We build small lifts and belt transfer axes, and sell them from a catalogue to packaging shops and system builders.
To drive them we need a 48 V brushless servo gearmotor with a planetary gearbox, a holding brake and an encoder.

1. Output: 28 N m all day and 85 N m for a few seconds, at 226 rpm. Our drives are set up for a ratio of 16.8 : 1.
2. The belt pulls with 1,000 N across the shaft, 31 mm ahead of the mounting face. The output bearings must last 15,000 hours at that pull and full speed.
3. With the power off, it holds 60 N m at the output.
4. Play at the output is half a degree at most.
5. Our bracket has a 68 H7 bore for a pilot 4 mm high, and four M8 screws on an 82 mm circle, at 45 degrees to the upright. They reach up to 14 mm into the unit.
6. Our pulleys have a 22 mm bore, a 50 mm hub and a 6 x 6 x 40 key, and are held by an M8 screw in the shaft's end. That end stands 55 mm ahead of the mounting face.
7. The drive runs on 48 V and gives up to 55 A of phase current at the peak, and 24 V for the brake. It reads three commutation signals, encoder lines A, B and index at 5 V, and a winding thermistor. Our cable sets end in an M23 power plug and M12 A-coded plugs with 8 and 12 poles.
8. Frame 95 mm; at most 460 mm long with the shaft, 150 mm high over the sockets, and 11 kg.
9. It works indoors on a metal bracket, in air of up to 40 C, protected to IP54.
10. Brake and encoder can be changed from the rear without opening the motor or the gearbox.
11. We need 1,000 a year.

The designer's answer:

I start at the output. 28 N m at 226 rpm is 660 W. Through 16.8 : 1, with an assumed efficiency of 0.85, the motor has to give 2 N m at 3,800 rpm, and 6 N m for the peak. The belt's 1,000 N acts together with that torque.

**Two stages on one ring**

Can one planetary stage do it? With a ring of 96 teeth, module 0.8, which suits this frame, the sun would have 6 teeth and the planets 45. The planets would be 37.6 mm over their tips but only 35.3 mm apart if there were three, so they would collide. I take two stages on the same ring: a sun of 30 with three planets of 33 gives 4.2, and a sun of 32 with four planets of 32 gives 4.0. Together that is 16.8 exactly.

At 85 N m each output pin carries 85 / (4 x 0.0256) = 830 N, and each tooth contact half of that. On teeth 14 mm wide, 415 / (14 x 0.8) is 37 N/mm2, or about 100 MPa at the root if the planets share evenly. The pins are 10 mm where the needles run and 8 mm where they are pressed in. Even if the carrier held them alone, 830 N at 7.65 mm bends the 8 mm section to 126 MPa. A cheek on their rear ends shuts planets, washers and pins into one unit.

The ring is cut straight into the barrel, in tempered 42CrMo4. One broach serves both stages, and the bore beside the teeth is 83 mm against a tooth root of 78.8, so the broach runs clear. I leave the barrel unhardened so that no quench moves its teeth; I estimate 410 MPa on their flanks at the peak, still to be tested. Planets and suns are hobbed in 16MnCr5 and case-hardened. Their flanks are not ground, so each mesh gets 0.12 mm of play to take up the distortion.

How do I close the barrel? Screws along the axis would need threads in its end walls, which are 5.5 mm thick; even an M4 leaves only 0.75 mm on each side. So four radial M6 screws at each end go into the flanges' spigots. At the peak each front screw sees 85 / (4 x 0.042) = 506 N.

**Keeping the belt pull out of the gears**

The pull acts 41.5 mm ahead of the front bearing's middle. Two 6205 bearings side by side, 15 mm between middles, would put 3,770 N on the front one. At a rating of 14 kN that is 51 million turns, or 3,800 hours. Spread to 36 mm, the front bearing sees 1,000 x 77.5 / 36 = 2,150 N and lasts about 20,000 hours. That costs 21 mm of length, which I have.

The shaft and the output carrier are one piece of 42CrMo4, so there is no joint between them that could slip at 85 N m. Measured across the keyway's floor as a round of 18.5 mm, the torque gives 68 MPa. At the keyway's rear end the pull adds 1,000 x 20 / 622 = 32 MPa of bending; together, by von Mises, that is 122 MPa, against a yield of about 650. The pull still tilts the shaft and moves the planets, by an estimated 0.07 mm. The tooth play allows 0.12 / (2 tan 20) = 0.165 mm, so the teeth should not jam by that alone. It leaves 0.07 mm of play for the distortion from the quench, which must be measured on the first hardened gears.

**The motor, and what holds it when hot**

The rotor is 49 mm over its sleeve, with a core 40 mm long. 2 N m on that surface is a shear of 13 kPa, modest for an enclosed motor. There are eight neodymium segments inside and twelve wound teeth outside, with a 0.5 mm air gap. I expect 0.12 N m per ampere with warm magnets: 17 A all day and 50 A at the peak. At 3,800 rpm I expect a back voltage of up to 42 V at its crest, so at least 6 of the 48 V are left to drive the current. That should do for 17 A, where the resistance takes 1.5 V. At 50 A the resistance alone takes 50 x 0.037 x 2.45 = 4.5 V, and the winding's inductance takes more. At 0.037 ohm per phase, copper loss is 3 x 17² x 0.037 = 32 W.

Both laminations are stamped; 160,000 sheets a year carry the tools. The two end insulators are the same PBT moulding, so one mould does both, and the walls that hold the coils have at least 0.6 degrees of draft. Their pegs stand in radial slots, which keep them centred when their shrinkage varies.

The stack is shrunk into an aluminium housing with 0.09 mm of interference. At 113 C, my estimate for the housing at its hottest, the aluminium has grown 86 x 11.5e-6 x 93 = 0.09 mm more than the steel, and the grip is gone. Retaining compound holds it then, and a 2.5 mm pin in a notch backs that up: 6 N m is 140 N on the pin. The same pin clocks the teeth to the Hall board, which is screwed to ribs in the same housing.

A housing at 113 C also burns whoever touches it. Before release, your machines need a guard around the motor that lets the cooling air through, and the heat run has to be made with it on. The housing already fills the 95 mm frame, so the guard has to stand in your machine. How far off it stands and how open it is must still be worked out with you.

Motor and brake housings are sawn from one extrusion in 6063, about 200 m a year. The die gives the outline and the ribs, and every seat is bored afterwards. Flanges, shields and cover are turned 6061, with outlines milled where they follow the housing.

**Brake and encoder at the back**

A brake on the output shaft would need the full 60 N m. On the rotor shaft 60 / 16.8 = 3.6 N m is enough, and a bought 5 N m unit of 70 mm fits the frame. It is centred in the rear shield and in turn centres the encoder carrier. Everything behind that shield comes off without opening the motor.

**Bought parts and leads**

Bearings, needle bearings, seals, magnets, brake and sockets are bought. The phases run in 6 mm2 leads to an angled M23 socket rated for 60 A. Hall signals and thermistor leave through the 8-pole M12, encoder and brake through the 12-pole. All board plugs latch and face the open rear, no lead crosses a moving joint, and none of the motor's own leads is tied to the rear shield.

**Putting it together**

The wound stator goes into its housing first. The rotor is built on its shaft with the front shield, then guided in. The input sun needs an estimated 12 kN to press on, so it goes on while the rear bearing's shoulder is still bare and can stand on an anvil; none of that force passes through a bearing. Hall board, rear shield, brake, encoder and brake housing follow from behind. The gearbox is built upright on its output flange, greased, and pushed over the sun.

For service, the cover comes off, the encoder plug is drawn, two side screws free the brake housing, and encoder and brake are in the open. The encoder's zero has to be set again afterwards. With the brake out, nothing in the unit holds a lift's load, so I can't release it for lifts until each has a locking bolt that carries the full platform and is put in before this work starts. Its size and place must be worked out with you, from the platform's full weight and the lift's frame. The model still has neither this bolt nor the guard around the motor.

**Against the brief**

1. Torque and speed: to be tested. By calculation they are just reached, with 2 x 16.8 x 0.85 = 28.6 N m at 226 rpm and 85.7 N m at the peak, but an efficiency below 0.843 would already miss the peak. Whether the peak is still there at the full 226 rpm is also to be tested, because so little voltage is left. Before that I have to work out the winding's inductance; if it takes too much, a longer stack with fewer turns lowers it. All day in 40 C air is the weak spot. I estimate coils of 127 to 144 C, and the drive cuts back at 130 C, so the full rating may be missed there. A heat run must decide. If it fails, 47 mm of the length limit is left for a longer stack.
2. Belt pull: met, 20,000 hours at the front bearing, the worse of the two.
3. Holding: met, 5 x 16.8 = 84 N m.
4. Play: the output stage gives 0.12 / 25.6 rad, or 16 arc minutes, and the input stage adds 4. That is 20 of the 30 allowed, before the needle bearings' clearance; to be tested.
5. Bracket: met, with a 68 mm pilot 4 mm high and M8 threads 16 mm deep on the 82 mm circle. The pilot's drawing must call for h7, so that it enters your H7 bore.
6. Pulley: met, with a 22 x 50 mm shaft, the key, and an M8 thread in an end that stands 55 mm out.
7. Drive and cables: the sockets are as asked. The peak current is to be tested: I estimate 50 of the 55 A, but with less than 6 / 55 = 0.109 N m per ampere it would be missed, and the stack would have to grow.
8. Size and mass: met, 95 mm frame, 413 mm long and 136 mm high. The pieces add up to 9.7 kg, and leads and grease bring that to about 9.8.
9. IP54: to be tested. O-rings close every housing joint, but at the front only the output bearing's own seal keeps water out. That saves length and friction, and is the place to watch. If water gets past, a shaft seal has to go in ahead of the bearing; the model has none there. Work in 40 C air within people's reach: missed, until the guard is there.
10. Service from the rear: met on transfer axes. On lifts it is missed, until each has its locking bolt.
11. 1,000 a year: met by these processes. The laminations, insulators, slot liners and extrusion need tools of their own, and the ring's teeth and the input carrier's spline a broach each.

design.py (build123d, millimetres) builds the pieces and their assembly, and ends with product, the parts list, where each made piece names the folder of its shop programs. Its other words: bodies: what moves as one, the first standing still; joins: how the copies of a body hold; joints: a tree, each at 0 in the pose drawn; holds_by: the pair that keeps a setting, or hand, or load; couples: gears, screws, belts and cables; cables: drawn only; order: each copy with the way it comes from, and how far; show: about six seconds of the product at work; stands: false if it is held, hung or bolted down; mounted: what a wall, door or bench holds; planet: wheels on a carrier; in_place: wound, tied or threaded where it sits; yearly: how many are made in a year; spec: the ratings, loads, sizes and flows of such a product; drives: what moves each axis; tools: tool points with their payload. Part 1 of 3:

FILE: design.py
"""48 V brushless servo gearmotor: 95 mm frame, two-stage planetary gearbox 16.8 : 1, holding brake, encoder."""

import math

from build123d import *

# Round pieces are built about z, which points to the rear; y is up. A station (_AT) is measured back from the mounting face.

# ---- Frame and stations
FRAME = 95
AXIS_H = FRAME / 2
FLANGE_L, BARREL_L, COLLAR_L, FRONT_PLATE = 25, 97, 8, 9
MOTOR_HOUSING_L, REAR_PLATE, BRAKE_HOUSING_L, COVER_PLATE = 115, 10, 88, 6
COLLAR_AT = FLANGE_L + BARREL_L
FRONT_SHIELD_AT = COLLAR_AT + COLLAR_L
MOTOR_HOUSING_AT = FRONT_SHIELD_AT + FRONT_PLATE
REAR_SHIELD_AT = MOTOR_HOUSING_AT + MOTOR_HOUSING_L
BRAKE_HOUSING_AT = REAR_SHIELD_AT + REAR_PLATE
COVER_AT = BRAKE_HOUSING_AT + BRAKE_HOUSING_L

# ---- Fits, edges and threads
SLIP, PRESS, SHRINK, BOND = 0.04, 0.03, 0.09, 0.06  # on the diameter
PILOT_PLAY, SPIGOT_PLAY = 0.06, 0.1  # the gearbox's pilots; the housings' spigots
TIGHT, BEARING_FIT = 0.02, 0.01  # keyways P9, needle bearing seats N6 and planet pins s6; journals k6 and fixed bearing seats M7
EDGE, LEAD = 0.5, 0.8  # broken edge; lead-in chamfer
PITCH = {2.5: 0.45, 3: 0.5, 4: 0.7, 5: 0.8, 6: 1, 8: 1.25, 16: 1.5}
TAP_DRILL = {2.5: 2.05, 3: 2.5, 4: 3.3, 5: 4.2, 6: 5, 8: 6.8, 16: 14.5}
CLEARANCE = {2.5: 2.7, 3: 3.4, 4: 4.5, 5: 5.5, 6: 6.6}
SUNK_HEAD = 2.24  # ISO 10642, times the thread
CORD, GROOVE_W, GROOVE_DEPTH = 1.5, 2.1, 1.15  # O-rings
RAMP_D, RAMP_L = 1, 1.5  # an O-ring's lead-in, on the diameter and along the bore: 18 degrees, ISO 3601-2

# ---- Standard parts
OUTPUT_BEARING, FRONT_BEARING, REAR_BEARING = (25, 52, 15), (17, 40, 12), (15, 35, 11)  # 6205, 6203, 6202
OUTPUT_CLIP, ROTOR_CLIP, HUB_CLIP = (23.9, 1.3, 1.2), (16.2, 1.1, 1), (11.5, 1.1, 1)  # DIN 471: groove, its width, ring
FLANGE_CLIP, SHIELD_CLIP = (55, 2.15, 2), (42.5, 1.85, 1.75)  # DIN 472
OUTPUT_KEY, CORE_KEY, SUN_KEY, HUB_KEY = (6, 6, 40, 3.5), (6, 6, 32, 3.5), (4, 4, 10, 2.5), (4, 4, 16, 2.5)  # DIN 6885 A: width, height, length, depth in the shaft
HUB_KEYWAY, CORE_KEYWAY, CORE_KEYWAY_W = 1.8, 2.8, 6.1  # DIN 6885, depth in the hub for a 4 x 4 and a 6 x 6 key; the punched width
LIP_SEAL = (17, 30, 7)
SHIM, PLANET_WASHER = (25, 35, 1), (10, 16, 0.5)  # DIN 988
WAVE_WASHER = (29, 34.6, 0.4, 1.7)  # bore, outside, sheet, working height; it stands 3.8 high when free
STATOR_PIN, BOARD_PIN = (2.5, 6), (2, 8)  # ISO 2338 m6
NEEDLE_D, OUTPUT_NEEDLE_L, INPUT_NEEDLE_L, NEEDLE, NEEDLES, CUP_WALL = 14, 12, 10, 1.5, 18, 0.5  # HK1012, HK1010

# ---- Gears
MODULE, PRESSURE_ANGLE = 0.8, 20
BACKLASH = 0.06  # off each gear's teeth: room for the quench, and for the carrier's shift under the belt pull
CASE_DEPTH = 0.2 * MODULE
RING_TEETH = 96
OUTPUT_SUN_TEETH, OUTPUT_PLANET_TEETH, OUTPUT_PLANETS, OUTPUT_PLANET_W = 32, 32, 4, 14
INPUT_SUN_TEETH, INPUT_PLANET_TEETH, INPUT_PLANETS, INPUT_PLANET_W = 30, 33, 3, 12
OUTPUT_RATIO, INPUT_RATIO = 1 + RING_TEETH / OUTPUT_SUN_TEETH, 1 + RING_TEETH / INPUT_SUN_TEETH
OUTPUT_PIN_R = MODULE * (OUTPUT_SUN_TEETH + OUTPUT_PLANET_TEETH) / 2
INPUT_PIN_R = MODULE * (INPUT_SUN_TEETH + INPUT_PLANET_TEETH) / 2
CARRIER_D, OUTPUT_CARRIER_W, INPUT_CARRIER_W, SUN_RECESS_D, SUN_RECESS = 66, 8, 7, 30, 1.5
CHEEK_BORE, CHEEK_T = 28.5, 4  # a cheek on the pins' rear ends shuts each carrier
PIN_D, PIN_SEAT_D, PIN_SUNK = 10, 8, 0.3  # the needles' raceway, ground to h5; its shoulders stop on carrier and cheek
FLOAT, END_PLAY = 0.15, 0.5  # at each planet washer; before and behind the input carrier
PLANET_INSET = PLANET_WASHER[2] + FLOAT
OUTPUT_RACE_L, INPUT_RACE_L = OUTPUT_PLANET_W + 2 * PLANET_INSET, INPUT_PLANET_W + 2 * PLANET_INSET
THRUST_BORE, THRUST_D, THRUST_T = 27.6, 42, 1.5  # this washer rides on the output sun
THRUST_RING, THRUST_RING_PROUD, THRUST_RING_PRESS = (30, 40, 6), 0.5, 0.05  # this ring is pressed into the input flange
OUTPUT_CARRIER_AT = 55
OUTPUT_PLANET_AT = OUTPUT_CARRIER_AT + OUTPUT_CARRIER_W + PLANET_INSET
OUTPUT_CHEEK_AT = OUTPUT_CARRIER_AT + OUTPUT_CARRIER_W + OUTPUT_RACE_L
THRUST_AT = OUTPUT_CHEEK_AT + CHEEK_T + END_PLAY
INPUT_CARRIER_AT = THRUST_AT + THRUST_T
INPUT_PLANET_AT = INPUT_CARRIER_AT + INPUT_CARRIER_W + PLANET_INSET
INPUT_CHEEK_AT = INPUT_CARRIER_AT + INPUT_CARRIER_W + INPUT_RACE_L
THRUST_RING_AT = INPUT_CHEEK_AT + CHEEK_T + END_PLAY
SPLINE_D, SPLINE_L = 26.2, INPUT_CARRIER_W - SUN_RECESS  # the sun's teeth, turned down where they enter the carrier
OUTPUT_SUN_AT = OUTPUT_CARRIER_AT + OUTPUT_CARRIER_W - 0.3
OUTPUT_SUN_L = INPUT_CARRIER_AT + SPLINE_L - OUTPUT_SUN_AT
INPUT_SUN_AT, INPUT_SUN_W, STUB_D = 91.5, 14, 12

# ---- Output flange and shaft
PILOT_D, PILOT_H, RECESS_D, LIP_D, LIP_L = 68, 4, 60, 48, 3
MOUNT_CIRCLE, MOUNT_THREAD = 82, 8
MOUNT_DEPTH = 16
SHAFT_D, SHAFT_L, SHAFT_OUT, KEY_FROM_END = 22, 50, 55, 4
CENTRE_THREAD, CENTRE_DEPTH, CENTRE_MOUTH, CENTRE_BORE, CENTRE_BORE_L = 8, 19, 12.5, 8.4, 6  # DIN 332 D M8
SHAFT_SHOULDER_D, SPACER_L, INNER_SPACER_D, OUTER_SPACER_BORE = 31, 3, 33, 47
BEARING_SPAN = 36  # between the bearings' middles: 2150 N on the front one at the rated belt pull, for 20,000 hours
BEARING_GAP_AT, BEARING_GAP = LIP_L + OUTPUT_BEARING[2], BEARING_SPAN - OUTPUT_BEARING[2]
BEARINGS_END = BEARING_GAP_AT + BEARING_SPAN
OUTPUT_CLIP_AT = LIP_L - SPACER_L - SHIM[2]  # where circlip and shim meet
FLANGE_GROOVE_AT, FLANGE_HUB_AT, FLANGE_HUB_D = 40, 44, 66

# ---- Barrel and input flange
BARREL_SCREWS_AT, BARREL_SCREW_ANGLES = (33, 114), (0, 90, 180, 270)
BARREL_SCREW, BARREL_SCREW_SUNK = (6, 14), 0.4
BARREL_BORE, RING_FROM, RING_TO = 84, 62, 104.5
SEAL_BORE, RAMPS_AT = BARREL_BORE - RAMP_D, (37, 110.3)  # behind the screw holes the bore steps down, so that the O-rings pass them free
RAMP_GAP = 0.3  # between a spigot's ramp and its bore's
INPUT_FLANGE_AT, INPUT_GROOVE_AT, INPUT_BORE, CHEEK_ROOM_D = 105, 106.3, 34, 77
MOTOR_PILOT_D, MOTOR_PILOT_H, MOTOR_CIRCLE = 50, 3, 65
MOTOR_SCREW, MOTOR_SCREW_GRIP, MOTOR_COUNTERBORE = (6, 20), 10.5, 11

# ---- Section of shields and housings
TOP_FLAT, FACET_ANGLE, CORNER_R = 26, 22.5, 5
FLUTE_FROM, FLUTE_R, FLUTE_BLEND, BROW_R, LOBE_R, LOBE_H = 31.5, 16, 1, 6, 3.5, 30
CORNER_X, CORNER_Y, CORNER_SCREW = 41, 26.5, (5, 16)
CORNER_POCKET_R, CORNER_POCKET_DEPTH = 5, 5
CORNER_DEPTH = 14  # of the threads
LABEL_L, LABEL_H, LABEL_R, LABEL_DEPTH = 70, 30, 3.5, 0.3
SIDE_SCREW_AT, SIDE_SCREW, SIDE_SCREW_SUNK, SIDE_SCREW_ANGLES = 269, (3, 12), 0.3, (0, 180)
HOUSING_BORE, EXTRUDED_BORE, SPIGOT_L, SPIGOT_GROOVE = 80, 78, 6, 2
BRAKE_MOUTH_D, BRAKE_MOUTH_L, BRAKE_GROOVE, REAR_SPIGOT_L = HOUSING_BORE + RAMP_D, 7, 9.5, 13.5  # the O-ring passes the side screws' holes free
BOSS_R, BOSS_W, BOSS_BLEND, BOSS_FROM, BOSS_TO = 35, 9, 1, 226, 233  # four ribs in the extrusion, bored away but for this length
HALL_BOSS_ANGLES, EARTH_ANGLE = (30, 210, 330), 150
WEB_POCKET_R, WEB_POCKET_W, WEB_POCKET_DEPTH = 31, 12, 10
FRONT_POCKET_ARC, REAR_POCKET_ARC, COVER_RECESS_D = 36, 54, 72
FRONT_POCKET_ANGLES, REAR_POCKET_ANGLES = (0, 90, 180, 270), (90, 210, 330)

# ---- Sockets
POWER_AT, POWER_BASE, POWER_SCREW_PITCH, POWER_SCREW = 239.5, 25, 19.8, (2.5, 8)  # angled M23 socket, 25 x 25 flange
POWER_FLANGE, POWER_BASE_H, POWER_NOTCH, POWER_NECK_D, POWER_NECK_H = 2.5, 10, 5.5, 22, 12.5
POWER_UPRIGHT_D, POWER_BODY_D, POWER_AXIS_H, POWER_THREAD_D = 24.5, 25, 28.5, 23
POWER_BODY_L, POWER_RING_AT, POWER_L, POWER_NOSE = 13, 27, 38, 1.2
POWER_LID_W, POWER_LID_R, POWER_LID_FRONT, POWER_LID_BACK = 19, 6, 14.5, 5
POWER_CHEEK_W, POWER_CHEEK_H, POWER_CHEEK_FRONT, POWER_CHEEK_BACK = 26, 22, 10, 3
POWER_ROOM_D, POWER_SWIVEL_D, POWER_SEAL_D, POWER_PORT_D = 19, 18, 18.5, 13
POWER_PIN_D, POWER_CRIMP_D, POWER_PIN_R, POWER_PIN_FROM = 3.6, 5, 5, 14  # high-current contacts
HALL_SOCKET_AT, ENCODER_SOCKET_AT, SOCKET_ON_FACET = 235, 333, 10  # M12 A sockets in M16 x 1.5 ports
SOCKET_FLANGE_D, SOCKET_FLANGE_H, SOCKET_STEP_D, SOCKET_STEP_H, SOCKET_D, SOCKET_H = 19.5, 3, 16, 7, 13.5, 12.5
SOCKET_SLOT, SOCKET_SLOTS, SOCKET_SLOT_TURN, SOCKET_RIDGES, SOCKET_RIDGE = (1.5, 2, 1.5), 2, 40, (4, 5.5), 0.4  # slots for the key; grooves round the step
SOCKET_THREAD, SOCKET_TAIL, SOCKET_PIN_OUT = 16, 8, 10.5
SOCKET_MATE, SOCKET_MATE_DEPTH, SOCKET_INSERT_D, SOCKET_PIN_R, SOCKET_KEY = 12, 9, 8.4, 2.75, 0.9  # IEC 61076-2-101, M12 A

# ---- Stator
SLOTS, STATOR_D, STATOR_BORE, STACK_L, SHEET, STACK_AT = 12, 86, 50, 40, 0.5, 172
TOOTH_W, TOOTH_FROM, TOOTH_TO, SLOT_MOUTH, TOOTH_TIP, SEAM_D = 6.5, 26.8, 38, 2.5, 1, 3
LAMINATIONS = round(STACK_L / SHEET)
NOTCH_ANGLE, NOTCH_W, NOTCH_DEPTH, STATOR_PIN_AT = 270, 2.6, 1.8, 176  # a pin in the housing clocks the stack to the Hall board
LINER_T, LINER_FROM, LINER_BEND, DRAFT = 0.25, 27, 0.3, 0.5
CAP_D, CAP_ROOM_D, CAP_T, CAP_FROM, CAP_WALL_H, CAP_GUARD_W = 82.4, 83, 2, 25.5, 8, 10
PEG_R, PEG_D, PEG_L, PEG_ANGLES = 40.3, 1.4, 2, (30, 150, 210, 330)
PEG_SLOT_L, PEG_SLOT_W = 2.2, 1.6  # radial slots centre an insulator however much it has shrunk
COIL_FROM, COIL_TO, COIL_GAP = 28.1, 37.4, 0.35
THERMISTOR = (3, 6, 1.5)

# ---- Rotor
POLES, CORE_D, CORE_BORE, MAGNET_T, MAGNET_L, MAGNET_ARC, PIP_W, PIP_H = 8, 42, 20, 3, 39.5, 38, 2.3, 0.8
SLEEVE_D, SLEEVE_T, SLEEVE_LAP, BALANCE_W = 49, 0.4, 2, 4
ROTOR_D = CORE_D + 2 * MAGNET_T - BOND  # epoxy fills the gap to the sleeve
FRONT_BEARING_AT, REAR_BEARING_AT = 137, 249
FRONT_HUB_D, FRONT_HUB_END, SEAL_STOP_D, BEARING_RELIEF_D, SHAFT_PASSAGE_D, REAR_RECESS_D = 48, 155, 27, 33, 20, 46
NECK_D, SEAL_SEAT_AT, ROTOR_COLLAR_D = 14.5, 122, 23
HALL_MAGNET = (18, 46, 4)
HALL_MAGNET_GAP = 2.1  # to the board; the latches stand 1.1 high
HALL_MAGNET_AT, ENCODER_STUB_D, ENCODER_STUB_AT, ROTOR_END = BOSS_TO - HALL_MAGNET_GAP - HALL_MAGNET[2], 8, 304, 323
STUB_FLAT, STUB_FLAT_L = 0.5, 6  # under the magnet holder's set screw
HOLDER_D, HOLDER_SEAT, HOLDER_L, HOLDER_SCREW, ENCODER_MAGNET = 17, 8, 13.3, (3, 4), (6, 2.5)

# ---- Brake, boards and earth
BRAKE_D, BRAKE_L, BRAKE_CIRCLE, BRAKE_SLEEVE_D, BRAKE_SCREW = 70, 36, 61, 7, (4, 45)
BRAKE_FLANGE, BRAKE_DISC, BRAKE_ARMATURE, BRAKE_GAP, BRAKE_HUB_D, BRAKE_HUB_L = 4, 5, 4, 0.2, 22, 18
BRAKE_BORE, BRAKE_RECESS = 25, 2.5  # the brake is centred by its rim in the rear shield, and centres the encoder carrier by its bore
BRAKE_AT = BRAKE_HOUSING_AT + REAR_SPIGOT_L - BRAKE_RECESS
BRAKE_HUB_AT = BRAKE_AT + BRAKE_FLANGE
BRAKE_ANGLES, ENCODER_ANGLES, BOARD_PIN_ANGLES = (90, 210, 330), (30, 150, 270), (0, 180)
ENCODER_CARRIER_H, ENCODER_CARRIER_D, ENCODER_ROOM_D, ENCODER_PASSAGE_D, ENCODER_FOOT, ENCODER_RIM, ENCODER_PILOT_L = 20, 53, 46, 20, 3, 9, 2.5
CARRIER_SCREW, CARRIER_SCREW_R, BOARD_SCREW, ENCODER_SCREW_R, BOARD_PIN_IN = (3, 8), 18, (3, 6), 26.5, 5.5
BOARD_T, BOARD_HOLE, BOARD_PIN_HOLE, ENCODER_BOARD_D = 1.6, 3.2, 2.1, 62
HALL_BOARD_D, HALL_BOARD_BORE, HALL_R, EAR_W, EAR_BLEND = 60, 37, 21.5, 8, 2
HALL_BOARD_AT = BOSS_TO + BOARD_T  # the boards' backs
ENCODER_BOARD_AT = BRAKE_AT + BRAKE_L + ENCODER_CARRIER_H + BOARD_T
PLUG_PITCH, HEADER_H, HEADER_FLOOR, PLUG_H, PLUG_KEY = 2, 5.6, 1.5, 8, 0.75  # Harwin Datamate L-Tek
LATCH_W, LATCH_T, LATCH_BARB, LATCH_LEAD = 1.5, 0.5, 0.4, 1.2
HALL_HEADER, THERMISTOR_HEADER = (2, 4, 25, 0), (1, 2, 25, 270)  # rows, columns, radius, angle
ENCODER_HEADER, BRAKE_HEADER = (2, 5, 14, 270), (1, 2, 18, 180)
EARTH_LUG_TURN, EARTH_SCREW, LUG_T, LUG_L = -98, (4, 8), 0.8, 12
LOCK_WASHER = (4.3, 8, 0.5)  # DIN 6798 A, pressed flat
PHASE_WIRE, EARTH_WIRE, JUMPER_WIRE, SIGNAL_WIRE, BRAKE_WIRE = 4, 2.7, 2.8, 0.9, 1.3  # all with ETFE or glass sleeving, for 150 C

UPWARD = (Align.CENTER, Align.CENTER, Align.MIN)
DOWNWARD = (Align.CENTER, Align.CENTER, Align.MAX)
CORNERS = [(x * CORNER_X, y * CORNER_Y) for x, y in ((1, 1), (-1, 1), (-1, -1), (1, -1))]


# ======== Sketches and features that several pieces share

def polar(r, angle):
    return r * math.cos(math.radians(angle)), r * math.sin(math.radians(angle))


def spun(point, angle):
    c, s = polar(1, angle)
    return point[0] * c - point[1] * s, point[0] * s + point[1] * c


def contour(*corners, bore=False):
    """A turned contour from front to rear, as (diameter, z). A corner's third size is its chamfer."""
    beyond = 2 * FRAME if bore else 0
    path = [(beyond, corners[0][1]), *corners, (beyond, corners[-1][1])]
    points = []
    for before, corner, after in zip(path, path[1:], path[2:]):
        d, z = corner[:2]
        if len(corner) == 2:
            points.append((d, z))
            continue
        for other in (before, after):
            way = Vector((other[0] - d) / 2, other[1] - z).normalized() * corner[2]
            points.append((d + 2 * way.X, z + way.Y))
    return points


def plain(d, length, edge=EDGE, bore=False):
    return contour((d, 0, edge), (d, length, edge), bore=bore)


def ramp(d, z, inward):
    """An O-ring's lead-in to a bore d, whose mouth lies at z; inward is 1 if the bore goes on to the rear."""
    return [(d + RAMP_D, z), (d, z + inward * RAMP_L)][::inward]


def half_section(outside, inside=None):
    inside = inside or [(0, outside[0][1]), (0, outside[-1][1])]
    with BuildSketch(Plane.XZ) as section:
        Polygon(*[(d / 2, z) for d, z in inside[:1] + outside + inside[:0:-1]], align=None)
    return section.sketch


def band(d0, d1, z, width):
    """The section of a groove or ring between two diameters."""
    return half_section([(max(d0, d1), z), (max(d0, d1), z + width)], [(min(d0, d1), z), (min(d0, d1), z + width)])


def o_ring_groove(spigot, z):
    return band(spigot - 2 * GROOVE_DEPTH, spigot + 1, z, GROOVE_W)


def drilled_depth(thread, depth):
    return depth + 1.6 * PITCH[thread]


def tapped(thread, depth):
    """A blind tapped hole that goes down from z = 0."""
    with BuildPart() as hole:
        Cylinder(thread / 2, depth, align=DOWNWARD)
        Cylinder(TAP_DRILL[thread] / 2, drilled_depth(thread, depth), align=DOWNWARD)
    return hole.part


def thread_depth(screw, grip):
    """How deep to tap for a screw that first passes through grip."""
    return screw[1] - grip + 1.6 * PITCH[screw[0]]


def radial(d, angle, z):
    """A place on a round face, with its z pointing outward."""
    return Location(Plane((*polar(d / 2, angle), z), x_dir=(0, 0, 1), z_dir=(*polar(1, angle), 0)))


def frontward(x, y, z):
    """A place on a face that looks to the front."""
    return Location((x, y, z), (0, 180, 0))


def facet_height(x):
    return FRAME / 2 - (x - TOP_FLAT / 2) * math.tan(math.radians(FACET_ANGLE))


def on_facet(side, z):
    """A socket's seat on an upper facet; side 1 is the left one, seen from the shaft."""
    x = TOP_FLAT / 2 + polar(SOCKET_ON_FACET, FACET_ANGLE)[0]
    return Location(Plane((side * x, facet_height(x), z), x_dir=(0, 0, 1), z_dir=(*polar(1, 90 - side * FACET_ANGLE), 0)))


def nearest(vertices, *points):
    return [vertices.sort_by_distance((*point, 0))[0] for point in points]


def shield_outline():
    half = FRAME / 2
    with BuildSketch() as outline:
        Polygon((0, 0), (half, 0), (half, facet_height(half)), (TOP_FLAT / 2, half), (0, half), align=None)
        fillet(nearest(outline.vertices(), (half, facet_height(half))), CORNER_R)
        mirror(about=Plane.YZ)
        mirror(about=Plane.XZ)
    return outline.sketch


def housing_outline():
    half, lobe = FRAME / 2, Vector(FRAME / 2 - LOBE_R, LOBE_H)
    crease, brow = lobe + Vector(polar(LOBE_R, 135)), Vector(FLUTE_FROM, facet_height(FLUTE_FROM))
    with BuildSketch() as outline:
        with BuildLine():
            Polyline(brow, (TOP_FLAT / 2, half), (0, half), (0, 0), (half, 0), (half, LOBE_H))
            CenterArc(lobe, LOBE_R, 0, 135)
            RadiusArc(crease, brow, FLUTE_R)
        make_face()
        fillet(nearest(outline.vertices(), (crease.X, crease.Y)), FLUTE_BLEND)
        fillet(nearest(outline.vertices(), (brow.X, brow.Y)), BROW_R)
        mirror(about=Plane.YZ)
        mirror(about=Plane.XZ)
    return outline.sketch


def extruded_bore():
    """The housings' bore as it leaves the die, with a rib toward each corner."""
    with BuildSketch() as bore:
        Circle(EXTRUDED_BORE / 2)
        for angle in (*HALL_BOSS_ANGLES, EARTH_ANGLE):
            with Locations(polar(BOSS_R + BOSS_W / 2, angle)):
                SlotCenterToCenter(BOSS_W, BOSS_W, angle, mode=Mode.SUBTRACT)
        fillet(bore.vertices().filter_by(lambda corner: abs(math.hypot(corner.X, corner.Y) - EXTRUDED_BORE / 2) < 0.01 and abs(corner.Y) > 1), BOSS_BLEND)
    return bore.sketch


def corner_pockets():
    reach = FRAME / 2
    with BuildSketch() as pockets:
        with Locations(*[(x + math.copysign(reach / 2 - CORNER_POCKET_R, x), y + math.copysign(reach / 2 - CORNER_POCKET_R, y)) for x, y in CORNERS]):
            RectangleRounded(reach, reach, CORNER_POCKET_R)
    return pockets.sketch


def web_pockets(arc, angles):
    with BuildSketch() as pockets:
        for angle in angles:
            SlotArc(Edge.make_circle(WEB_POCKET_R, start_angle=angle - arc / 2, end_angle=angle + arc / 2), WEB_POCKET_W)
    return pockets.sketch


def keyway(key, tight=TIGHT):
    with BuildSketch() as slot:
        SlotOverall(key[2], key[0] - tight)
    return slot.sketch


def key_seat(key, shaft_d, z):
    """The floor of a keyway on top of a shaft, about its middle z."""
    return Location(Plane((0, shaft_d / 2 - key[3], z), x_dir=(0, 0, 1), z_dir=(0, 1, 0)))


def tip_d(teeth):
    return MODULE * (teeth + 2)


def root_d(teeth):
    return MODULE * (teeth - 2.5)


def involute_flanks(teeth, inner_d, outer_d, thinner):
    """The rising and the falling flank of each tooth, as points; the first tooth lies on +x."""
    base = MODULE * teeth / 2 * math.cos(math.radians(PRESSURE_ANGLE))
    involute = lambda angle: math.tan(angle) - angle
    at_base = (math.pi * MODULE / 2 - thinner) / (MODULE * teeth) + involute(math.radians(PRESSURE_ANGLE))
    radii = [(inner_d + (outer_d - inner_d) * k / 4) / 2 for k in range(5)]
    flank = [(r, math.degrees(at_base - involute(math.acos(min(base / r, 1))))) for r in radii]
    return [[polar(r, 360 * k / teeth + side * half) for r, half in flank[::-side]] for k in range(teeth) for side in (-1, 1)]


def toothed(flanks):
    with BuildSketch() as outline:
        with BuildLine():
            for flank, following in zip(flanks, flanks[1:] + flanks[:1]):
                Spline(*flank)
                RadiusArc(flank[-1], following[0], -math.hypot(*flank[-1]))
        make_face()
    return outline.sketch


def tooth_gaps(teeth):
    """What the hob takes from a blank."""
    with BuildSketch() as gaps:
        Circle(tip_d(teeth) / 2 + MODULE)
        add(toothed(involute_flanks(teeth, root_d(teeth), tip_d(teeth) + MODULE / 4, BACKLASH)), mode=Mode.SUBTRACT)
    return gaps.sketch


# ======== Gearbox

SPIGOT_D, NOSE_D, NEEDLE_SEAT_D = BARREL_BORE - PILOT_PLAY, SEAL_BORE - SPIGOT_PLAY, NEEDLE_D - TIGHT
PIN_MOUTH_D = PIN_SEAT_D + 0.6
OUTPUT_JOURNAL_D, OUTPUT_SEAT_D = OUTPUT_BEARING[0] + BEARING_FIT, OUTPUT_BEARING[1] - BEARING_FIT
SPIGOT_THREAD_DEPTH = thread_depth(BARREL_SCREW, (FRAME - SPIGOT_D) / 2 - BARREL_SCREW_SUNK)
MOUNT_HOLES = [polar(MOUNT_CIRCLE / 2, 45 + 90 * k) for k in range(4)]
FLANGE_OUTSIDE = contour((PILOT_D, -PILOT_H, 0.3), (PILOT_D, 0), (FRAME, 0, EDGE), (FRAME, FLANGE_L), (SPIGOT_D, FLANGE_L), (SPIGOT_D, RAMPS_AT[0] - RAMP_GAP),
                         (NOSE_D, RAMPS_AT[0] - RAMP_GAP + RAMP_L), (NOSE_D, FLANGE_HUB_AT, LEAD), (FLANGE_HUB_D, FLANGE_HUB_AT), (FLANGE_HUB_D, BEARINGS_END, EDGE))
FLANGE_INSIDE = contour((RECESS_D, -PILOT_H, 0.3), (RECESS_D, 0), (LIP_D, 0, 0.3), (LIP_D, LIP_L), (OUTPUT_SEAT_D, LIP_L), (OUTPUT_SEAT_D, BEARINGS_END, LEAD), bore=True)


def make_output_flange():
    with BuildPart() as flange:
        revolve(half_section(FLANGE_OUTSIDE, FLANGE_INSIDE))
        revolve(o_ring_groove(NOSE_D, FLANGE_GROOVE_AT), mode=Mode.SUBTRACT)
        revolve(band(LIP_D, FLANGE_CLIP[0], BEARING_GAP_AT, FLANGE_CLIP[1]), mode=Mode.SUBTRACT)
        with Locations(*[frontward(x, y, 0) for x, y in MOUNT_HOLES]):
            add(tapped(MOUNT_THREAD, MOUNT_DEPTH), mode=Mode.SUBTRACT)
        with Locations(*[radial(SPIGOT_D, angle, BARREL_SCREWS_AT[0]) for angle in BARREL_SCREW_ANGLES]):
            add(tapped(BARREL_SCREW[0], SPIGOT_THREAD_DEPTH), mode=Mode.SUBTRACT)
    return flange.part


RING_TIP_D, RING_ROOT_D = MODULE * (RING_TEETH - 2), MODULE * (RING_TEETH + 2.5)
RING_FLANKS = involute_flanks(RING_TEETH, RING_TIP_D, RING_ROOT_D, -BACKLASH)
BARREL_COUNTERSINK = SUNK_HEAD * BARREL_SCREW[0] + 2 * BARREL_SCREW_SUNK
BARREL_OUTSIDE = plain(FRAME, BARREL_L, 0.3)
BARREL_INSIDE = contour((BARREL_BORE, 0, LEAD), *ramp(SEAL_BORE, RAMPS_AT[0] - FLANGE_L, 1), (SEAL_BORE, RING_FROM - FLANGE_L, LEAD), (RING_TIP_D, RING_FROM - FLANGE_L, EDGE),
                        (RING_TIP_D, RING_TO - FLANGE_L, EDGE), (SEAL_BORE, RING_TO - FLANGE_L, EDGE), *ramp(SEAL_BORE, RAMPS_AT[1] - FLANGE_L, -1), (BARREL_BORE, BARREL_L, LEAD), bore=True)


def make_ring_barrel():
    with BuildPart() as barrel:
        revolve(half_section(BARREL_OUTSIDE, BARREL_INSIDE))
        with Locations(*[radial(FRAME, angle, at - FLANGE_L) for at in BARREL_SCREWS_AT for angle in BARREL_SCREW_ANGLES]):
            CounterSinkHole(CLEARANCE[BARREL_SCREW[0]] / 2, BARREL_COUNTERSINK / 2, (FRAME - RING_TIP_D) / 2, 90)
        extrude(toothed(RING_FLANKS), BARREL_L, mode=Mode.SUBTRACT)
    return barrel.part


INPUT_FLANGE_L, INPUT_SPIGOT_L = FRONT_SHIELD_AT - INPUT_FLANGE_AT, COLLAR_AT - INPUT_FLANGE_AT
MOTOR_HOLES = [polar(MOTOR_CIRCLE / 2, 45 + 90 * k) for k in range(4)]
INPUT_RAMP, THRUST_FACE = RAMPS_AT[1] + RAMP_GAP - INPUT_FLANGE_AT, THRUST_RING_AT - INPUT_FLANGE_AT
INPUT_FLANGE_OUTSIDE = contour((NOSE_D, 0, EDGE), (NOSE_D, INPUT_RAMP - RAMP_L), (SPIGOT_D, INPUT_RAMP), (SPIGOT_D, INPUT_SPIGOT_L), (FRAME, INPUT_SPIGOT_L), (FRAME, INPUT_FLANGE_L, 0.3))
INPUT_FLANGE_INSIDE = contour((CHEEK_ROOM_D, 0, 0.3), (CHEEK_ROOM_D, THRUST_FACE + THRUST_RING_PROUD), (THRUST_RING[1], THRUST_FACE + THRUST_RING_PROUD, EDGE), (THRUST_RING[1], THRUST_FACE + THRUST_RING[2]),
                              (INPUT_BORE, THRUST_FACE + THRUST_RING[2]), (INPUT_BORE, INPUT_FLANGE_L - MOTOR_PILOT_H - 0.5),
                              (MOTOR_PILOT_D, INPUT_FLANGE_L - MOTOR_PILOT_H - 0.5), (MOTOR_PILOT_D, INPUT_FLANGE_L, EDGE), bore=True)


def make_input_flange():
    with BuildPart() as flange:
        revolve(half_section(INPUT_FLANGE_OUTSIDE, INPUT_FLANGE_INSIDE))
        revolve(o_ring_groove(NOSE_D, INPUT_GROOVE_AT - INPUT_FLANGE_AT), mode=Mode.SUBTRACT)
        with Locations(*[frontward(x, y, 0) for x, y in MOTOR_HOLES]):
            CounterBoreHole(CLEARANCE[MOTOR_SCREW[0]] / 2, MOTOR_COUNTERBORE / 2, INPUT_FLANGE_L - MOTOR_SCREW_GRIP)
        with Locations(*[radial(SPIGOT_D, angle, BARREL_SCREWS_AT[1] - INPUT_FLANGE_AT) for angle in BARREL_SCREW_ANGLES]):
            add(tapped(BARREL_SCREW[0], SPIGOT_THREAD_DEPTH), mode=Mode.SUBTRACT)
    return flange.part


OUTPUT_SHAFT_END = OUTPUT_CARRIER_AT + OUTPUT_CARRIER_W
OUTPUT_KEY_AT = KEY_FROM_END + OUTPUT_KEY[2] / 2 - SHAFT_OUT
OUTPUT_PINS = [polar(OUTPUT_PIN_R, 360 * k / OUTPUT_PLANETS) for k in range(OUTPUT_PLANETS)]
OUTPUT_SHAFT_OUTSIDE = contour((SHAFT_D, -SHAFT_OUT, EDGE), (SHAFT_D, SHAFT_L - SHAFT_OUT), (OUTPUT_JOURNAL_D, SHAFT_L - SHAFT_OUT, 0.3), (OUTPUT_JOURNAL_D, BEARINGS_END),
                               (SHAFT_SHOULDER_D, BEARINGS_END, 0.3), (SHAFT_SHOULDER_D, OUTPUT_CARRIER_AT, EDGE), (CARRIER_D, OUTPUT_CARRIER_AT, EDGE), (CARRIER_D, OUTPUT_SHAFT_END, EDGE))


def make_output_shaft():
    """The shaft and the output stage's planet carrier in one."""
    with BuildPart() as shaft:
        revolve(half_section(OUTPUT_SHAFT_OUTSIDE))
        revolve(band(OUTPUT_CLIP[0], SHAFT_SHOULDER_D, OUTPUT_CLIP_AT - OUTPUT_CLIP[1], OUTPUT_CLIP[1]), mode=Mode.SUBTRACT)
        with Locations(frontward(0, 0, -SHAFT_OUT)):
            CounterSinkHole(CENTRE_BORE / 2, CENTRE_MOUTH / 2, CENTRE_BORE_L, 60)
            add(tapped(CENTRE_THREAD, CENTRE_DEPTH), mode=Mode.SUBTRACT)
        extrude(key_seat(OUTPUT_KEY, SHAFT_D, OUTPUT_KEY_AT) * keyway(OUTPUT_KEY), OUTPUT_KEY[1], mode=Mode.SUBTRACT)
        with Locations(*[(x, y, OUTPUT_SHAFT_END) for x, y in OUTPUT_PINS]):
            CounterSinkHole(PIN_SEAT_D / 2, PIN_MOUTH_D / 2, OUTPUT_CARRIER_W, 90)
        with Locations((0, 0, OUTPUT_SHAFT_END)):
            Hole(SUN_RECESS_D / 2, SUN_RECESS)
    return shaft.part


INNER_SPACER_OUTSIDE, INNER_SPACER_INSIDE = plain(INNER_SPACER_D, SPACER_L, 0.3), plain(OUTPUT_BEARING[0] + 0.1, SPACER_L, 0.3, bore=True)
SPACER_SLEEVE_OUTSIDE, SPACER_SLEEVE_INSIDE = plain(SHAFT_SHOULDER_D, BEARING_GAP, 0.3), plain(OUTPUT_BEARING[0] + 0.1, BEARING_GAP, EDGE, bore=True)
OUTER_SPACER_L = BEARING_GAP - FLANGE_CLIP[2]  # the circlip holds the front bearing, and the rear one stops on this spacer
OUTER_SPACER_OUTSIDE, OUTER_SPACER_INSIDE = plain(OUTPUT_BEARING[1] - 0.1, OUTER_SPACER_L, 0.3), plain(OUTER_SPACER_BORE, OUTER_SPACER_L, 0.3, bore=True)


def make_inner_spacer():
    with BuildPart() as spacer:
        revolve(half_section(INNER_SPACER_OUTSIDE, INNER_SPACER_INSIDE))
    return spacer.part


def make_spacer_sleeve():
    with BuildPart() as sleeve:
        revolve(half_section(SPACER_SLEEVE_OUTSIDE, SPACER_SLEEVE_INSIDE))
    return sleeve.part


def make_outer_spacer():
    with BuildPart() as spacer:
        revolve(half_section(OUTER_SPACER_OUTSIDE, OUTER_SPACER_INSIDE))
    return spacer.part


def make_planet(teeth, width):
    with BuildPart() as planet:
        revolve(half_section(plain(tip_d(teeth), width), plain(NEEDLE_SEAT_D, width, 0.3, bore=True)))
        extrude(tooth_gaps(teeth), width, mode=Mode.SUBTRACT)
    return planet.part


def make_output_planet():
    return make_planet(OUTPUT_PLANET_TEETH, OUTPUT_PLANET_W)


def make_input_planet():
    return make_planet(INPUT_PLANET_TEETH, INPUT_PLANET_W)


def pin_outside(carrier_w, race_l):
    """Foot, raceway and head; the foot is pressed into the carrier, and the cheek onto the head."""
    end, foot = PIN_SEAT_D + TIGHT, carrier_w - PIN_SUNK
    return contour((end, 0, EDGE), (end, foot), (PIN_D, foot, 0.2), (PIN_D, foot + race_l, 0.2), (end, foot + race_l), (end, foot + race_l + CHEEK_T - PIN_SUNK, EDGE))


def make_output_pin():
    with BuildPart() as pin:
        revolve(half_section(pin_outside(OUTPUT_CARRIER_W, OUTPUT_RACE_L)))
    return pin.part


def make_input_pin():
    with BuildPart() as pin:
        revolve(half_section(pin_outside(INPUT_CARRIER_W, INPUT_RACE_L)))
    return pin.part


CHEEK_OUTSIDE, CHEEK_INSIDE = plain(CARRIER_D, CHEEK_T), plain(CHEEK_BORE, CHEEK_T, bore=True)


def make_cheek(pins):
    with BuildPart() as cheek:
        revolve(half_section(CHEEK_OUTSIDE, CHEEK_INSIDE))
        with Locations(*[frontward(x, y, 0) for x, y in pins]):
            CounterSinkHole(PIN_SEAT_D / 2, PIN_MOUTH_D / 2, CHEEK_T, 90)
    return cheek.part


def make_output_cheek():
    return make_cheek(OUTPUT_PINS)


def make_input_cheek():
    return make_cheek(INPUT_PINS)


OUTPUT_SUN_OUTSIDE = contour((tip_d(OUTPUT_SUN_TEETH), 0, EDGE), (tip_d(OUTPUT_SUN_TEETH), OUTPUT_SUN_L - SPLINE_L),
                             (SPLINE_D + PRESS, OUTPUT_SUN_L - SPLINE_L), (SPLINE_D + PRESS, OUTPUT_SUN_L, EDGE))


def make_output_sun():
    with BuildPart() as sun:
        revolve(half_section(OUTPUT_SUN_OUTSIDE))
        extrude(tooth_gaps(OUTPUT_SUN_TEETH), OUTPUT_SUN_L, mode=Mode.SUBTRACT)
    return sun.part


SPLINE_BORE = 24.4
SPLINE_FLANKS = involute_flanks(OUTPUT_SUN_TEETH, SPLINE_BORE, SPLINE_D, BACKLASH)
INPUT_PINS = [polar(INPUT_PIN_R, 360 * k / INPUT_PLANETS) for k in range(INPUT_PLANETS)]
INPUT_CARRIER_OUTSIDE = plain(CARRIER_D, INPUT_CARRIER_W)
INPUT_CARRIER_INSIDE = contour((SPLINE_BORE, 0, EDGE), (SPLINE_BORE, SPLINE_L), (SUN_RECESS_D, SPLINE_L), (SUN_RECESS_D, INPUT_CARRIER_W, 0.3), bore=True)


def make_input_carrier():
    with BuildPart() as carrier:
        revolve(half_section(INPUT_CARRIER_OUTSIDE, INPUT_CARRIER_INSIDE))
        with Locations(*[(x, y, INPUT_CARRIER_W) for x, y in INPUT_PINS]):
            CounterSinkHole(PIN_SEAT_D / 2, PIN_MOUTH_D / 2, INPUT_CARRIER_W, 90)
        extrude(toothed(SPLINE_FLANKS), INPUT_CARRIER_W, mode=Mode.SUBTRACT)
    return carrier.part


INPUT_SUN_OUTSIDE, INPUT_SUN_INSIDE = plain(tip_d(INPUT_SUN_TEETH), INPUT_SUN_W, LEAD), plain(STUB_D, INPUT_SUN_W, 0.3, bore=True)


def sun_keyway():
    with BuildSketch() as slot:
        RectangleRounded(STUB_D / 2 + HUB_KEYWAY, SUN_KEY[0], EDGE, align=(Align.MIN, Align.CENTER))
    return slot.sketch


def make_input_sun():
    with BuildPart() as sun:
        revolve(half_section(INPUT_SUN_OUTSIDE, INPUT_SUN_INSIDE))
        extrude(tooth_gaps(INPUT_SUN_TEETH), INPUT_SUN_W, mode=Mode.SUBTRACT)
        extrude(sun_keyway(), INPUT_SUN_W, mode=Mode.SUBTRACT)
    return sun.part


def make_thrust_washer():
    with BuildPart() as washer:
        with BuildSketch():
            Circle(THRUST_D / 2)
            Circle(THRUST_BORE / 2, mode=Mode.SUBTRACT)
        extrude(amount=THRUST_T)
    return washer.part


THRUST_RING_OUTSIDE, THRUST_RING_INSIDE = plain(THRUST_RING[1] + THRUST_RING_PRESS, THRUST_RING[2]), plain(THRUST_RING[0], THRUST_RING[2], 0.3, bore=True)


def make_thrust_ring():
    with BuildPart() as ring:
        revolve(half_section(THRUST_RING_OUTSIDE, THRUST_RING_INSIDE))
    return ring.part


# ======== Shields, housings and cover

BLANK_D = 115  # the round over the shields' corners
FRONT_SPIGOT_D, REAR_SPIGOT_D, BRAKE_SPIGOT_D = STATOR_D - SPIGOT_PLAY, HOUSING_BORE - SPIGOT_PLAY, BRAKE_MOUTH_D - SPIGOT_PLAY
FRONT_SEAT_D, REAR_SEAT_D = FRONT_BEARING[1] - BEARING_FIT, REAR_BEARING[1] + SLIP / 2  # the rear bearing slides, G7
FACE_SEAL_R = (HOUSING_BORE - CORD) / 2  # this O-ring lies outside the gearbox's screws
FRONT_SEAT = FRONT_BEARING_AT - FRONT_SHIELD_AT
FRONT_SHIELD_L, SEAL_FLOOR = FRONT_HUB_END - FRONT_SHIELD_AT, LIP_SEAL[2] + 0.3 - MOTOR_PILOT_H
MOTOR_THREAD_DEPTH = thread_depth(MOTOR_SCREW, MOTOR_SCREW_GRIP)
FRONT_SHIELD_OUTSIDE = contour((MOTOR_PILOT_D - PILOT_PLAY, -MOTOR_PILOT_H, EDGE), (MOTOR_PILOT_D - PILOT_PLAY, 0), (BLANK_D, 0), (BLANK_D, FRONT_PLATE), (FRONT_SPIGOT_D, FRONT_PLATE),
                               (FRONT_SPIGOT_D, FRONT_PLATE + SPIGOT_L, EDGE), (FRONT_HUB_D, FRONT_PLATE + SPIGOT_L), (FRONT_HUB_D, FRONT_SHIELD_L, EDGE))
FRONT_SHIELD_INSIDE = contour((LIP_SEAL[1], -MOTOR_PILOT_H, EDGE), (LIP_SEAL[1], SEAL_FLOOR), (SEAL_STOP_D, SEAL_FLOOR), (SEAL_STOP_D, FRONT_SEAT - 1), (BEARING_RELIEF_D, FRONT_SEAT - 1),
                              (BEARING_RELIEF_D, FRONT_SEAT), (FRONT_SEAT_D, FRONT_SEAT), (FRONT_SEAT_D, FRONT_SHIELD_L, LEAD), bore=True)


def make_front_shield():
    with BuildPart() as shield:
        revolve(half_section(FRONT_SHIELD_OUTSIDE, FRONT_SHIELD_INSIDE))
        extrude(shield_outline(), FRAME, both=True, mode=Mode.INTERSECT)
        revolve(o_ring_groove(FRONT_SPIGOT_D, FRONT_PLATE + SPIGOT_GROOVE), mode=Mode.SUBTRACT)
        revolve(band(BEARING_RELIEF_D, SHIELD_CLIP[0], FRONT_SEAT + FRONT_BEARING[2], SHIELD_CLIP[1]), mode=Mode.SUBTRACT)
        revolve(band(2 * FACE_SEAL_R - GROOVE_W, 2 * FACE_SEAL_R + GROOVE_W, 0, GROOVE_DEPTH), mode=Mode.SUBTRACT)
        extrude(corner_pockets(), CORNER_POCKET_DEPTH, mode=Mode.SUBTRACT)
        extrude(Pos(0, 0, FRONT_PLATE + SPIGOT_L) * web_pockets(FRONT_POCKET_ARC, FRONT_POCKET_ANGLES), WEB_POCKET_DEPTH, (0, 0, -1), mode=Mode.SUBTRACT)
        with Locations(*CORNERS):
            Hole(CLEARANCE[CORNER_SCREW[0]] / 2)
        with Locations(*[frontward(x, y, 0) for x, y in MOTOR_HOLES]):
            add(tapped(MOTOR_SCREW[0], MOTOR_THREAD_DEPTH), mode=Mode.SUBTRACT)
    return shield.part


REAR_SHIELD_L = REAR_PLATE + REAR_SPIGOT_L
REAR_SHIM_AT = REAR_BEARING_AT + REAR_BEARING[2] + WAVE_WASHER[3]
REAR_SEAT = REAR_SHIM_AT + SHIM[2] - REAR_SHIELD_AT
REAR_GROOVES = (-SPIGOT_GROOVE - GROOVE_W, REAR_PLATE + BRAKE_GROOVE)
BRAKE_RAMP, BRAKE_SEAT, BRAKE_SEAT_D = REAR_PLATE + BRAKE_MOUTH_L - RAMP_GAP, BRAKE_AT - REAR_SHIELD_AT, BRAKE_D + SLIP
BRAKE_HOLES = [polar(BRAKE_CIRCLE / 2, angle) for angle in BRAKE_ANGLES]
BRAKE_THREAD_DEPTH = thread_depth(BRAKE_SCREW, BRAKE_L)
SIDE_THREAD_DEPTH = thread_depth(SIDE_SCREW, (FRAME - BRAKE_SPIGOT_D) / 2 - SIDE_SCREW_SUNK)
REAR_SHIELD_OUTSIDE = contour((REAR_SPIGOT_D, -SPIGOT_L, EDGE), (REAR_SPIGOT_D, 0), (BLANK_D, 0), (BLANK_D, REAR_PLATE), (BRAKE_SPIGOT_D, REAR_PLATE),
                              *ramp(REAR_SPIGOT_D, BRAKE_RAMP, 1), (REAR_SPIGOT_D, REAR_SHIELD_L, EDGE))
REAR_SHIELD_INSIDE = contour((REAR_SEAT_D, -SPIGOT_L, LEAD), (REAR_SEAT_D, REAR_SEAT), (SHAFT_PASSAGE_D, REAR_SEAT), (SHAFT_PASSAGE_D, REAR_SEAT + 4),
                             (REAR_RECESS_D, REAR_SEAT + 4), (REAR_RECESS_D, BRAKE_SEAT, EDGE), (BRAKE_SEAT_D, BRAKE_SEAT), (BRAKE_SEAT_D, REAR_SHIELD_L, EDGE), bore=True)


def make_rear_shield():
    with BuildPart() as shield:
        revolve(half_section(REAR_SHIELD_OUTSIDE, REAR_SHIELD_INSIDE))
        extrude(shield_outline(), FRAME, both=True, mode=Mode.INTERSECT)
        for z in REAR_GROOVES:
            revolve(o_ring_groove(REAR_SPIGOT_D, z), mode=Mode.SUBTRACT)
        extrude(Pos(0, 0, REAR_PLATE - CORNER_POCKET_DEPTH) * corner_pockets(), CORNER_POCKET_DEPTH, mode=Mode.SUBTRACT)
        extrude(Pos(0, 0, -SPIGOT_L) * web_pockets(REAR_POCKET_ARC, REAR_POCKET_ANGLES), WEB_POCKET_DEPTH, (0, 0, 1), mode=Mode.SUBTRACT)
        with Locations(*CORNERS):
            Hole(CLEARANCE[CORNER_SCREW[0]] / 2)
        with Locations(*[(x, y, BRAKE_SEAT) for x, y in BRAKE_HOLES]):
            add(tapped(BRAKE_SCREW[0], BRAKE_THREAD_DEPTH), mode=Mode.SUBTRACT)
        with Locations(*[radial(BRAKE_SPIGOT_D, angle, SIDE_SCREW_AT - REAR_SHIELD_AT) for angle in SIDE_SCREW_ANGLES]):
            add(tapped(SIDE_SCREW[0], SIDE_THREAD_DEPTH), mode=Mode.SUBTRACT)
    return shield.part


STATOR_SEAT_L = STACK_AT + STACK_L - MOTOR_HOUSING_AT
PORT_DEPTH, POWER_THREAD_DEPTH = 12, thread_depth(POWER_SCREW, POWER_FLANGE)
RELIEF_W, RELIEF_D = 1.5, STATOR_D + 0.6  # lets the stack seat on its shoulder
POWER_HOLES = [(x * POWER_SCREW_PITCH / 2, y * POWER_SCREW_PITCH / 2) for x in (-1, 1) for y in (-1, 1)]
BOSS_L, BOSS_FACE, BOSS_BORE = BOSS_TO - BOSS_FROM, BOSS_TO - MOTOR_HOUSING_AT, 2 * BOSS_R - BOSS_W - 1  # the ribs' tips stay as extruded
HALL_SCREWS = [polar(BOSS_R, angle) for angle in HALL_BOSS_ANGLES]
STATOR_PIN_SEAT = radial(FRAME, NOTCH_ANGLE, STATOR_PIN_AT - MOTOR_HOUSING_AT)
STATOR_PIN_HOLE = STATOR_PIN[0] - TIGHT  # an undersize dowel reamer: the pin stays tight in the hot wall and shuts its hole
MOTOR_HOUSING_INSIDE = [*ramp(STATOR_D, 0, 1), (STATOR_D, STATOR_SEAT_L), (CAP_ROOM_D, STATOR_SEAT_L), (CAP_ROOM_D, BOSS_FACE - BOSS_L), (BOSS_BORE, BOSS_FACE - BOSS_L),
                        (BOSS_BORE, BOSS_FACE), (HOUSING_BORE, BOSS_FACE), *ramp(HOUSING_BORE, MOTOR_HOUSING_L, -1)]
BRAKE_HOUSING_INSIDE = contour((BRAKE_MOUTH_D, 0, LEAD), *ramp(HOUSING_BORE, BRAKE_MOUTH_L, 1), *ramp(HOUSING_BORE, BRAKE_HOUSING_L, -1), bore=True)
SIDE_COUNTERSINK = SUNK_HEAD * SIDE_SCREW[0] + 2 * SIDE_SCREW_SUNK

def make_motor_housing():
    with BuildPart() as housing:
        extrude(housing_outline(), MOTOR_HOUSING_L, (0, 0, 1))
        extrude(extruded_bore(), MOTOR_HOUSING_L, (0, 0, 1), mode=Mode.SUBTRACT)
        revolve(half_section(MOTOR_HOUSING_INSIDE), mode=Mode.SUBTRACT)
        revolve(band(HOUSING_BORE, RELIEF_D, STATOR_SEAT_L - RELIEF_W, RELIEF_W), mode=Mode.SUBTRACT)
        with Locations(*[place for x, y in CORNERS for place in (frontward(x, y, 0), Pos(x, y, MOTOR_HOUSING_L))]):
            add(tapped(CORNER_SCREW[0], CORNER_DEPTH), mode=Mode.SUBTRACT)
        with Locations(*[(x, y, BOSS_FACE) for x, y in HALL_SCREWS]):
            Hole(BOARD_SCREW[0] / 2, BOSS_L)
        with Locations((*polar(BOSS_R, EARTH_ANGLE), BOSS_FACE)):
            Hole(EARTH_SCREW[0] / 2, BOSS_L)
        with Locations(STATOR_PIN_SEAT):
            Hole(STATOR_PIN_HOLE / 2, STATOR_PIN[1])
        with Locations(radial(FRAME, 90, POWER_AT - MOTOR_HOUSING_AT)):
            Hole(POWER_PORT_D / 2, PORT_DEPTH)
            with Locations(*POWER_HOLES):
                add(tapped(POWER_SCREW[0], POWER_THREAD_DEPTH), mode=Mode.SUBTRACT)
        with Locations(on_facet(1, HALL_SOCKET_AT - MOTOR_HOUSING_AT)):
            Hole(SOCKET_THREAD / 2, PORT_DEPTH)
        with BuildSketch(radial(FRAME, 180, MOTOR_HOUSING_L / 2)):
            RectangleRounded(LABEL_L, LABEL_H, LABEL_R)  # field for the rating label
        extrude(amount=-LABEL_DEPTH, mode=Mode.SUBTRACT)
    return housing.part


def make_brake_housing():
    with BuildPart() as housing:
        extrude(housing_outline(), BRAKE_HOUSING_L, (0, 0, 1))
        revolve(half_section(BRAKE_HOUSING_INSIDE), mode=Mode.SUBTRACT)
        with Locations(*[(x, y, BRAKE_HOUSING_L) for x, y in CORNERS]):
            add(tapped(CORNER_SCREW[0], CORNER_DEPTH), mode=Mode.SUBTRACT)
        with Locations(*[radial(FRAME, angle, SIDE_SCREW_AT - BRAKE_HOUSING_AT) for angle in SIDE_SCREW_ANGLES]):
            CounterSinkHole(CLEARANCE[SIDE_SCREW[0]] / 2, SIDE_COUNTERSINK / 2, PORT_DEPTH, 90)
        with Locations(on_facet(-1, ENCODER_SOCKET_AT - BRAKE_HOUSING_AT)):
            Hole(SOCKET_THREAD / 2, PORT_DEPTH)
    return housing.part


COVER_OUTSIDE = contour((REAR_SPIGOT_D, -SPIGOT_L, EDGE), (REAR_SPIGOT_D, 0), (BLANK_D, 0), (BLANK_D, COVER_PLATE))
COVER_FLOOR = COVER_PLATE / 2
COVER_INSIDE = [*contour((COVER_RECESS_D, -SPIGOT_L, EDGE), (COVER_RECESS_D, COVER_FLOOR), bore=True), (0, COVER_FLOOR), (0, COVER_PLATE)]
COVER_COUNTERSINK = SUNK_HEAD * CORNER_SCREW[0]


def make_end_cover():
    with BuildPart() as cover:
        revolve(half_section(COVER_OUTSIDE, COVER_INSIDE))
        extrude(shield_outline(), FRAME, both=True, mode=Mode.INTERSECT)
        revolve(o_ring_groove(REAR_SPIGOT_D, REAR_GROOVES[0]), mode=Mode.SUBTRACT)
        with Locations(*[(x, y, COVER_PLATE) for x, y in CORNERS]):
            CounterSinkHole(CLEARANCE[CORNER_SCREW[0]] / 2, COVER_COUNTERSINK / 2, COVER_PLATE, 90)
    return cover.part


# ======== Stator

SLOT_PITCH = 360 / SLOTS
SLOT_ANGLES = [SLOT_PITCH * (k + 0.5) for k in range(SLOTS)]
SEAMS = [polar(STATOR_D / 2 + SEAM_D / 4, 2 * SLOT_PITCH * k) for k in range(SLOTS // 2)]  # grooves behind every second tooth, which align the stack
PEGS = [polar(PEG_R, angle) for angle in PEG_ANGLES]


def slot_wall(inset, start=TOOTH_FROM):
    """Flank, bottom and flank of the slot on +x, moved into the slot by inset."""
    upper = [spun((x, -TOOTH_W / 2 - inset), SLOT_PITCH / 2) for x in (start, TOOTH_TO - inset)]
    return [*[(x, -y) for x, y in upper], ((TOOTH_TO - inset) / polar(1, SLOT_PITCH / 2)[0], 0), *upper[::-1]]


def slot_corners():
    mouth = [(STATOR_BORE / 2 - TOOTH_TIP, SLOT_MOUTH / 2), (STATOR_BORE / 2 + TOOTH_TIP, SLOT_MOUTH / 2)]
    return [*[(x, -y) for x, y in mouth], *slot_wall(0), *mouth[::-1]]


def stator_notch():
    with BuildSketch() as notch:
        with PolarLocations(STATOR_D / 2, 1, NOTCH_ANGLE):
            RectangleRounded(2 * NOTCH_DEPTH, NOTCH_W, SHEET / 2)
    return notch.sketch


def make_stator_lamination():
    with BuildPart() as lamination:
        with BuildSketch():
            Circle((STATOR_D + SHRINK) / 2)
            Circle(STATOR_BORE / 2, mode=Mode.SUBTRACT)
            with PolarLocations(0, SLOTS, SLOT_ANGLES[0]):
                Polygon(*slot_corners(), align=None, mode=Mode.SUBTRACT)
            with Locations(*SEAMS):
                Circle(SEAM_D / 2, mode=Mode.SUBTRACT)
            for angle in PEG_ANGLES:
                with Locations(polar(PEG_R, angle)):
                    SlotOverall(PEG_SLOT_L, PEG_SLOT_W, angle, mode=Mode.SUBTRACT)
            add(stator_notch(), mode=Mode.SUBTRACT)
        extrude(amount=SHEET)
    return lamination.part


def drafted(corners_at, z0, z1):
    """A prism whose corners, a function of how far the faces have leaned in, follow the draft from z0 to z1."""
    with BuildPart() as prism:
        for z, lean in ((z0, 0), (z1, abs(z1 - z0) * math.tan(math.radians(DRAFT + 0.1)))):
            with BuildSketch(Plane.XY.offset(z)):
                Polygon(*corners_at(lean), align=None)
        loft(ruled=True)
    return prism.part


def make_insulator():
    """One end of the stack: a cap over the teeth, walls that hold the coils, and pegs that stand in the yoke."""
    guard = LINER_FROM - 0.1
    wall_room = drafted(lambda lean: [polar((TOOTH_TO + lean) / polar(1, SLOT_PITCH / 2)[0], angle) for angle in SLOT_ANGLES], CAP_T, CAP_WALL_H)
    coil_guard = drafted(lambda lean: [(x, y * (CAP_GUARD_W / 2 - lean)) for x, y in ((CAP_FROM + lean, -1), (guard - lean, -1), (guard - lean, 1), (CAP_FROM + lean, 1))], CAP_T, CAP_WALL_H)
    with BuildPart() as insulator:
        with BuildSketch():
            Circle(CAP_D / 2)
            RegularPolygon(CAP_FROM, SLOTS, major_radius=False, rotation=SLOT_ANGLES[0], mode=Mode.SUBTRACT)
            with PolarLocations(0, SLOTS, SLOT_ANGLES[0]):
                Polygon(*slot_wall(0, CAP_FROM - 1), align=None, mode=Mode.SUBTRACT)
            with PolarLocations((CAP_FROM + guard) / 2, SLOTS):
                Rectangle(guard - CAP_FROM, CAP_GUARD_W)
        extrude(amount=CAP_T)
        with Locations((0, 0, CAP_T)):
            Cone(CAP_D / 2, CAP_D / 2 - (CAP_WALL_H - CAP_T) * math.tan(math.radians(2 * DRAFT)), CAP_WALL_H - CAP_T, align=UPWARD)
        add(wall_room, mode=Mode.SUBTRACT)
        with PolarLocations(0, SLOTS):
            add(coil_guard)
        with Locations(*PEGS):
            Cone(0.85 * PEG_D / 2, PEG_D / 2, PEG_L, align=DOWNWARD)
    return insulator.part


COIL_CORE_W, COIL_CORE_L = TOOTH_W + 2 * LINER_T, STACK_L + 2 * CAP_T
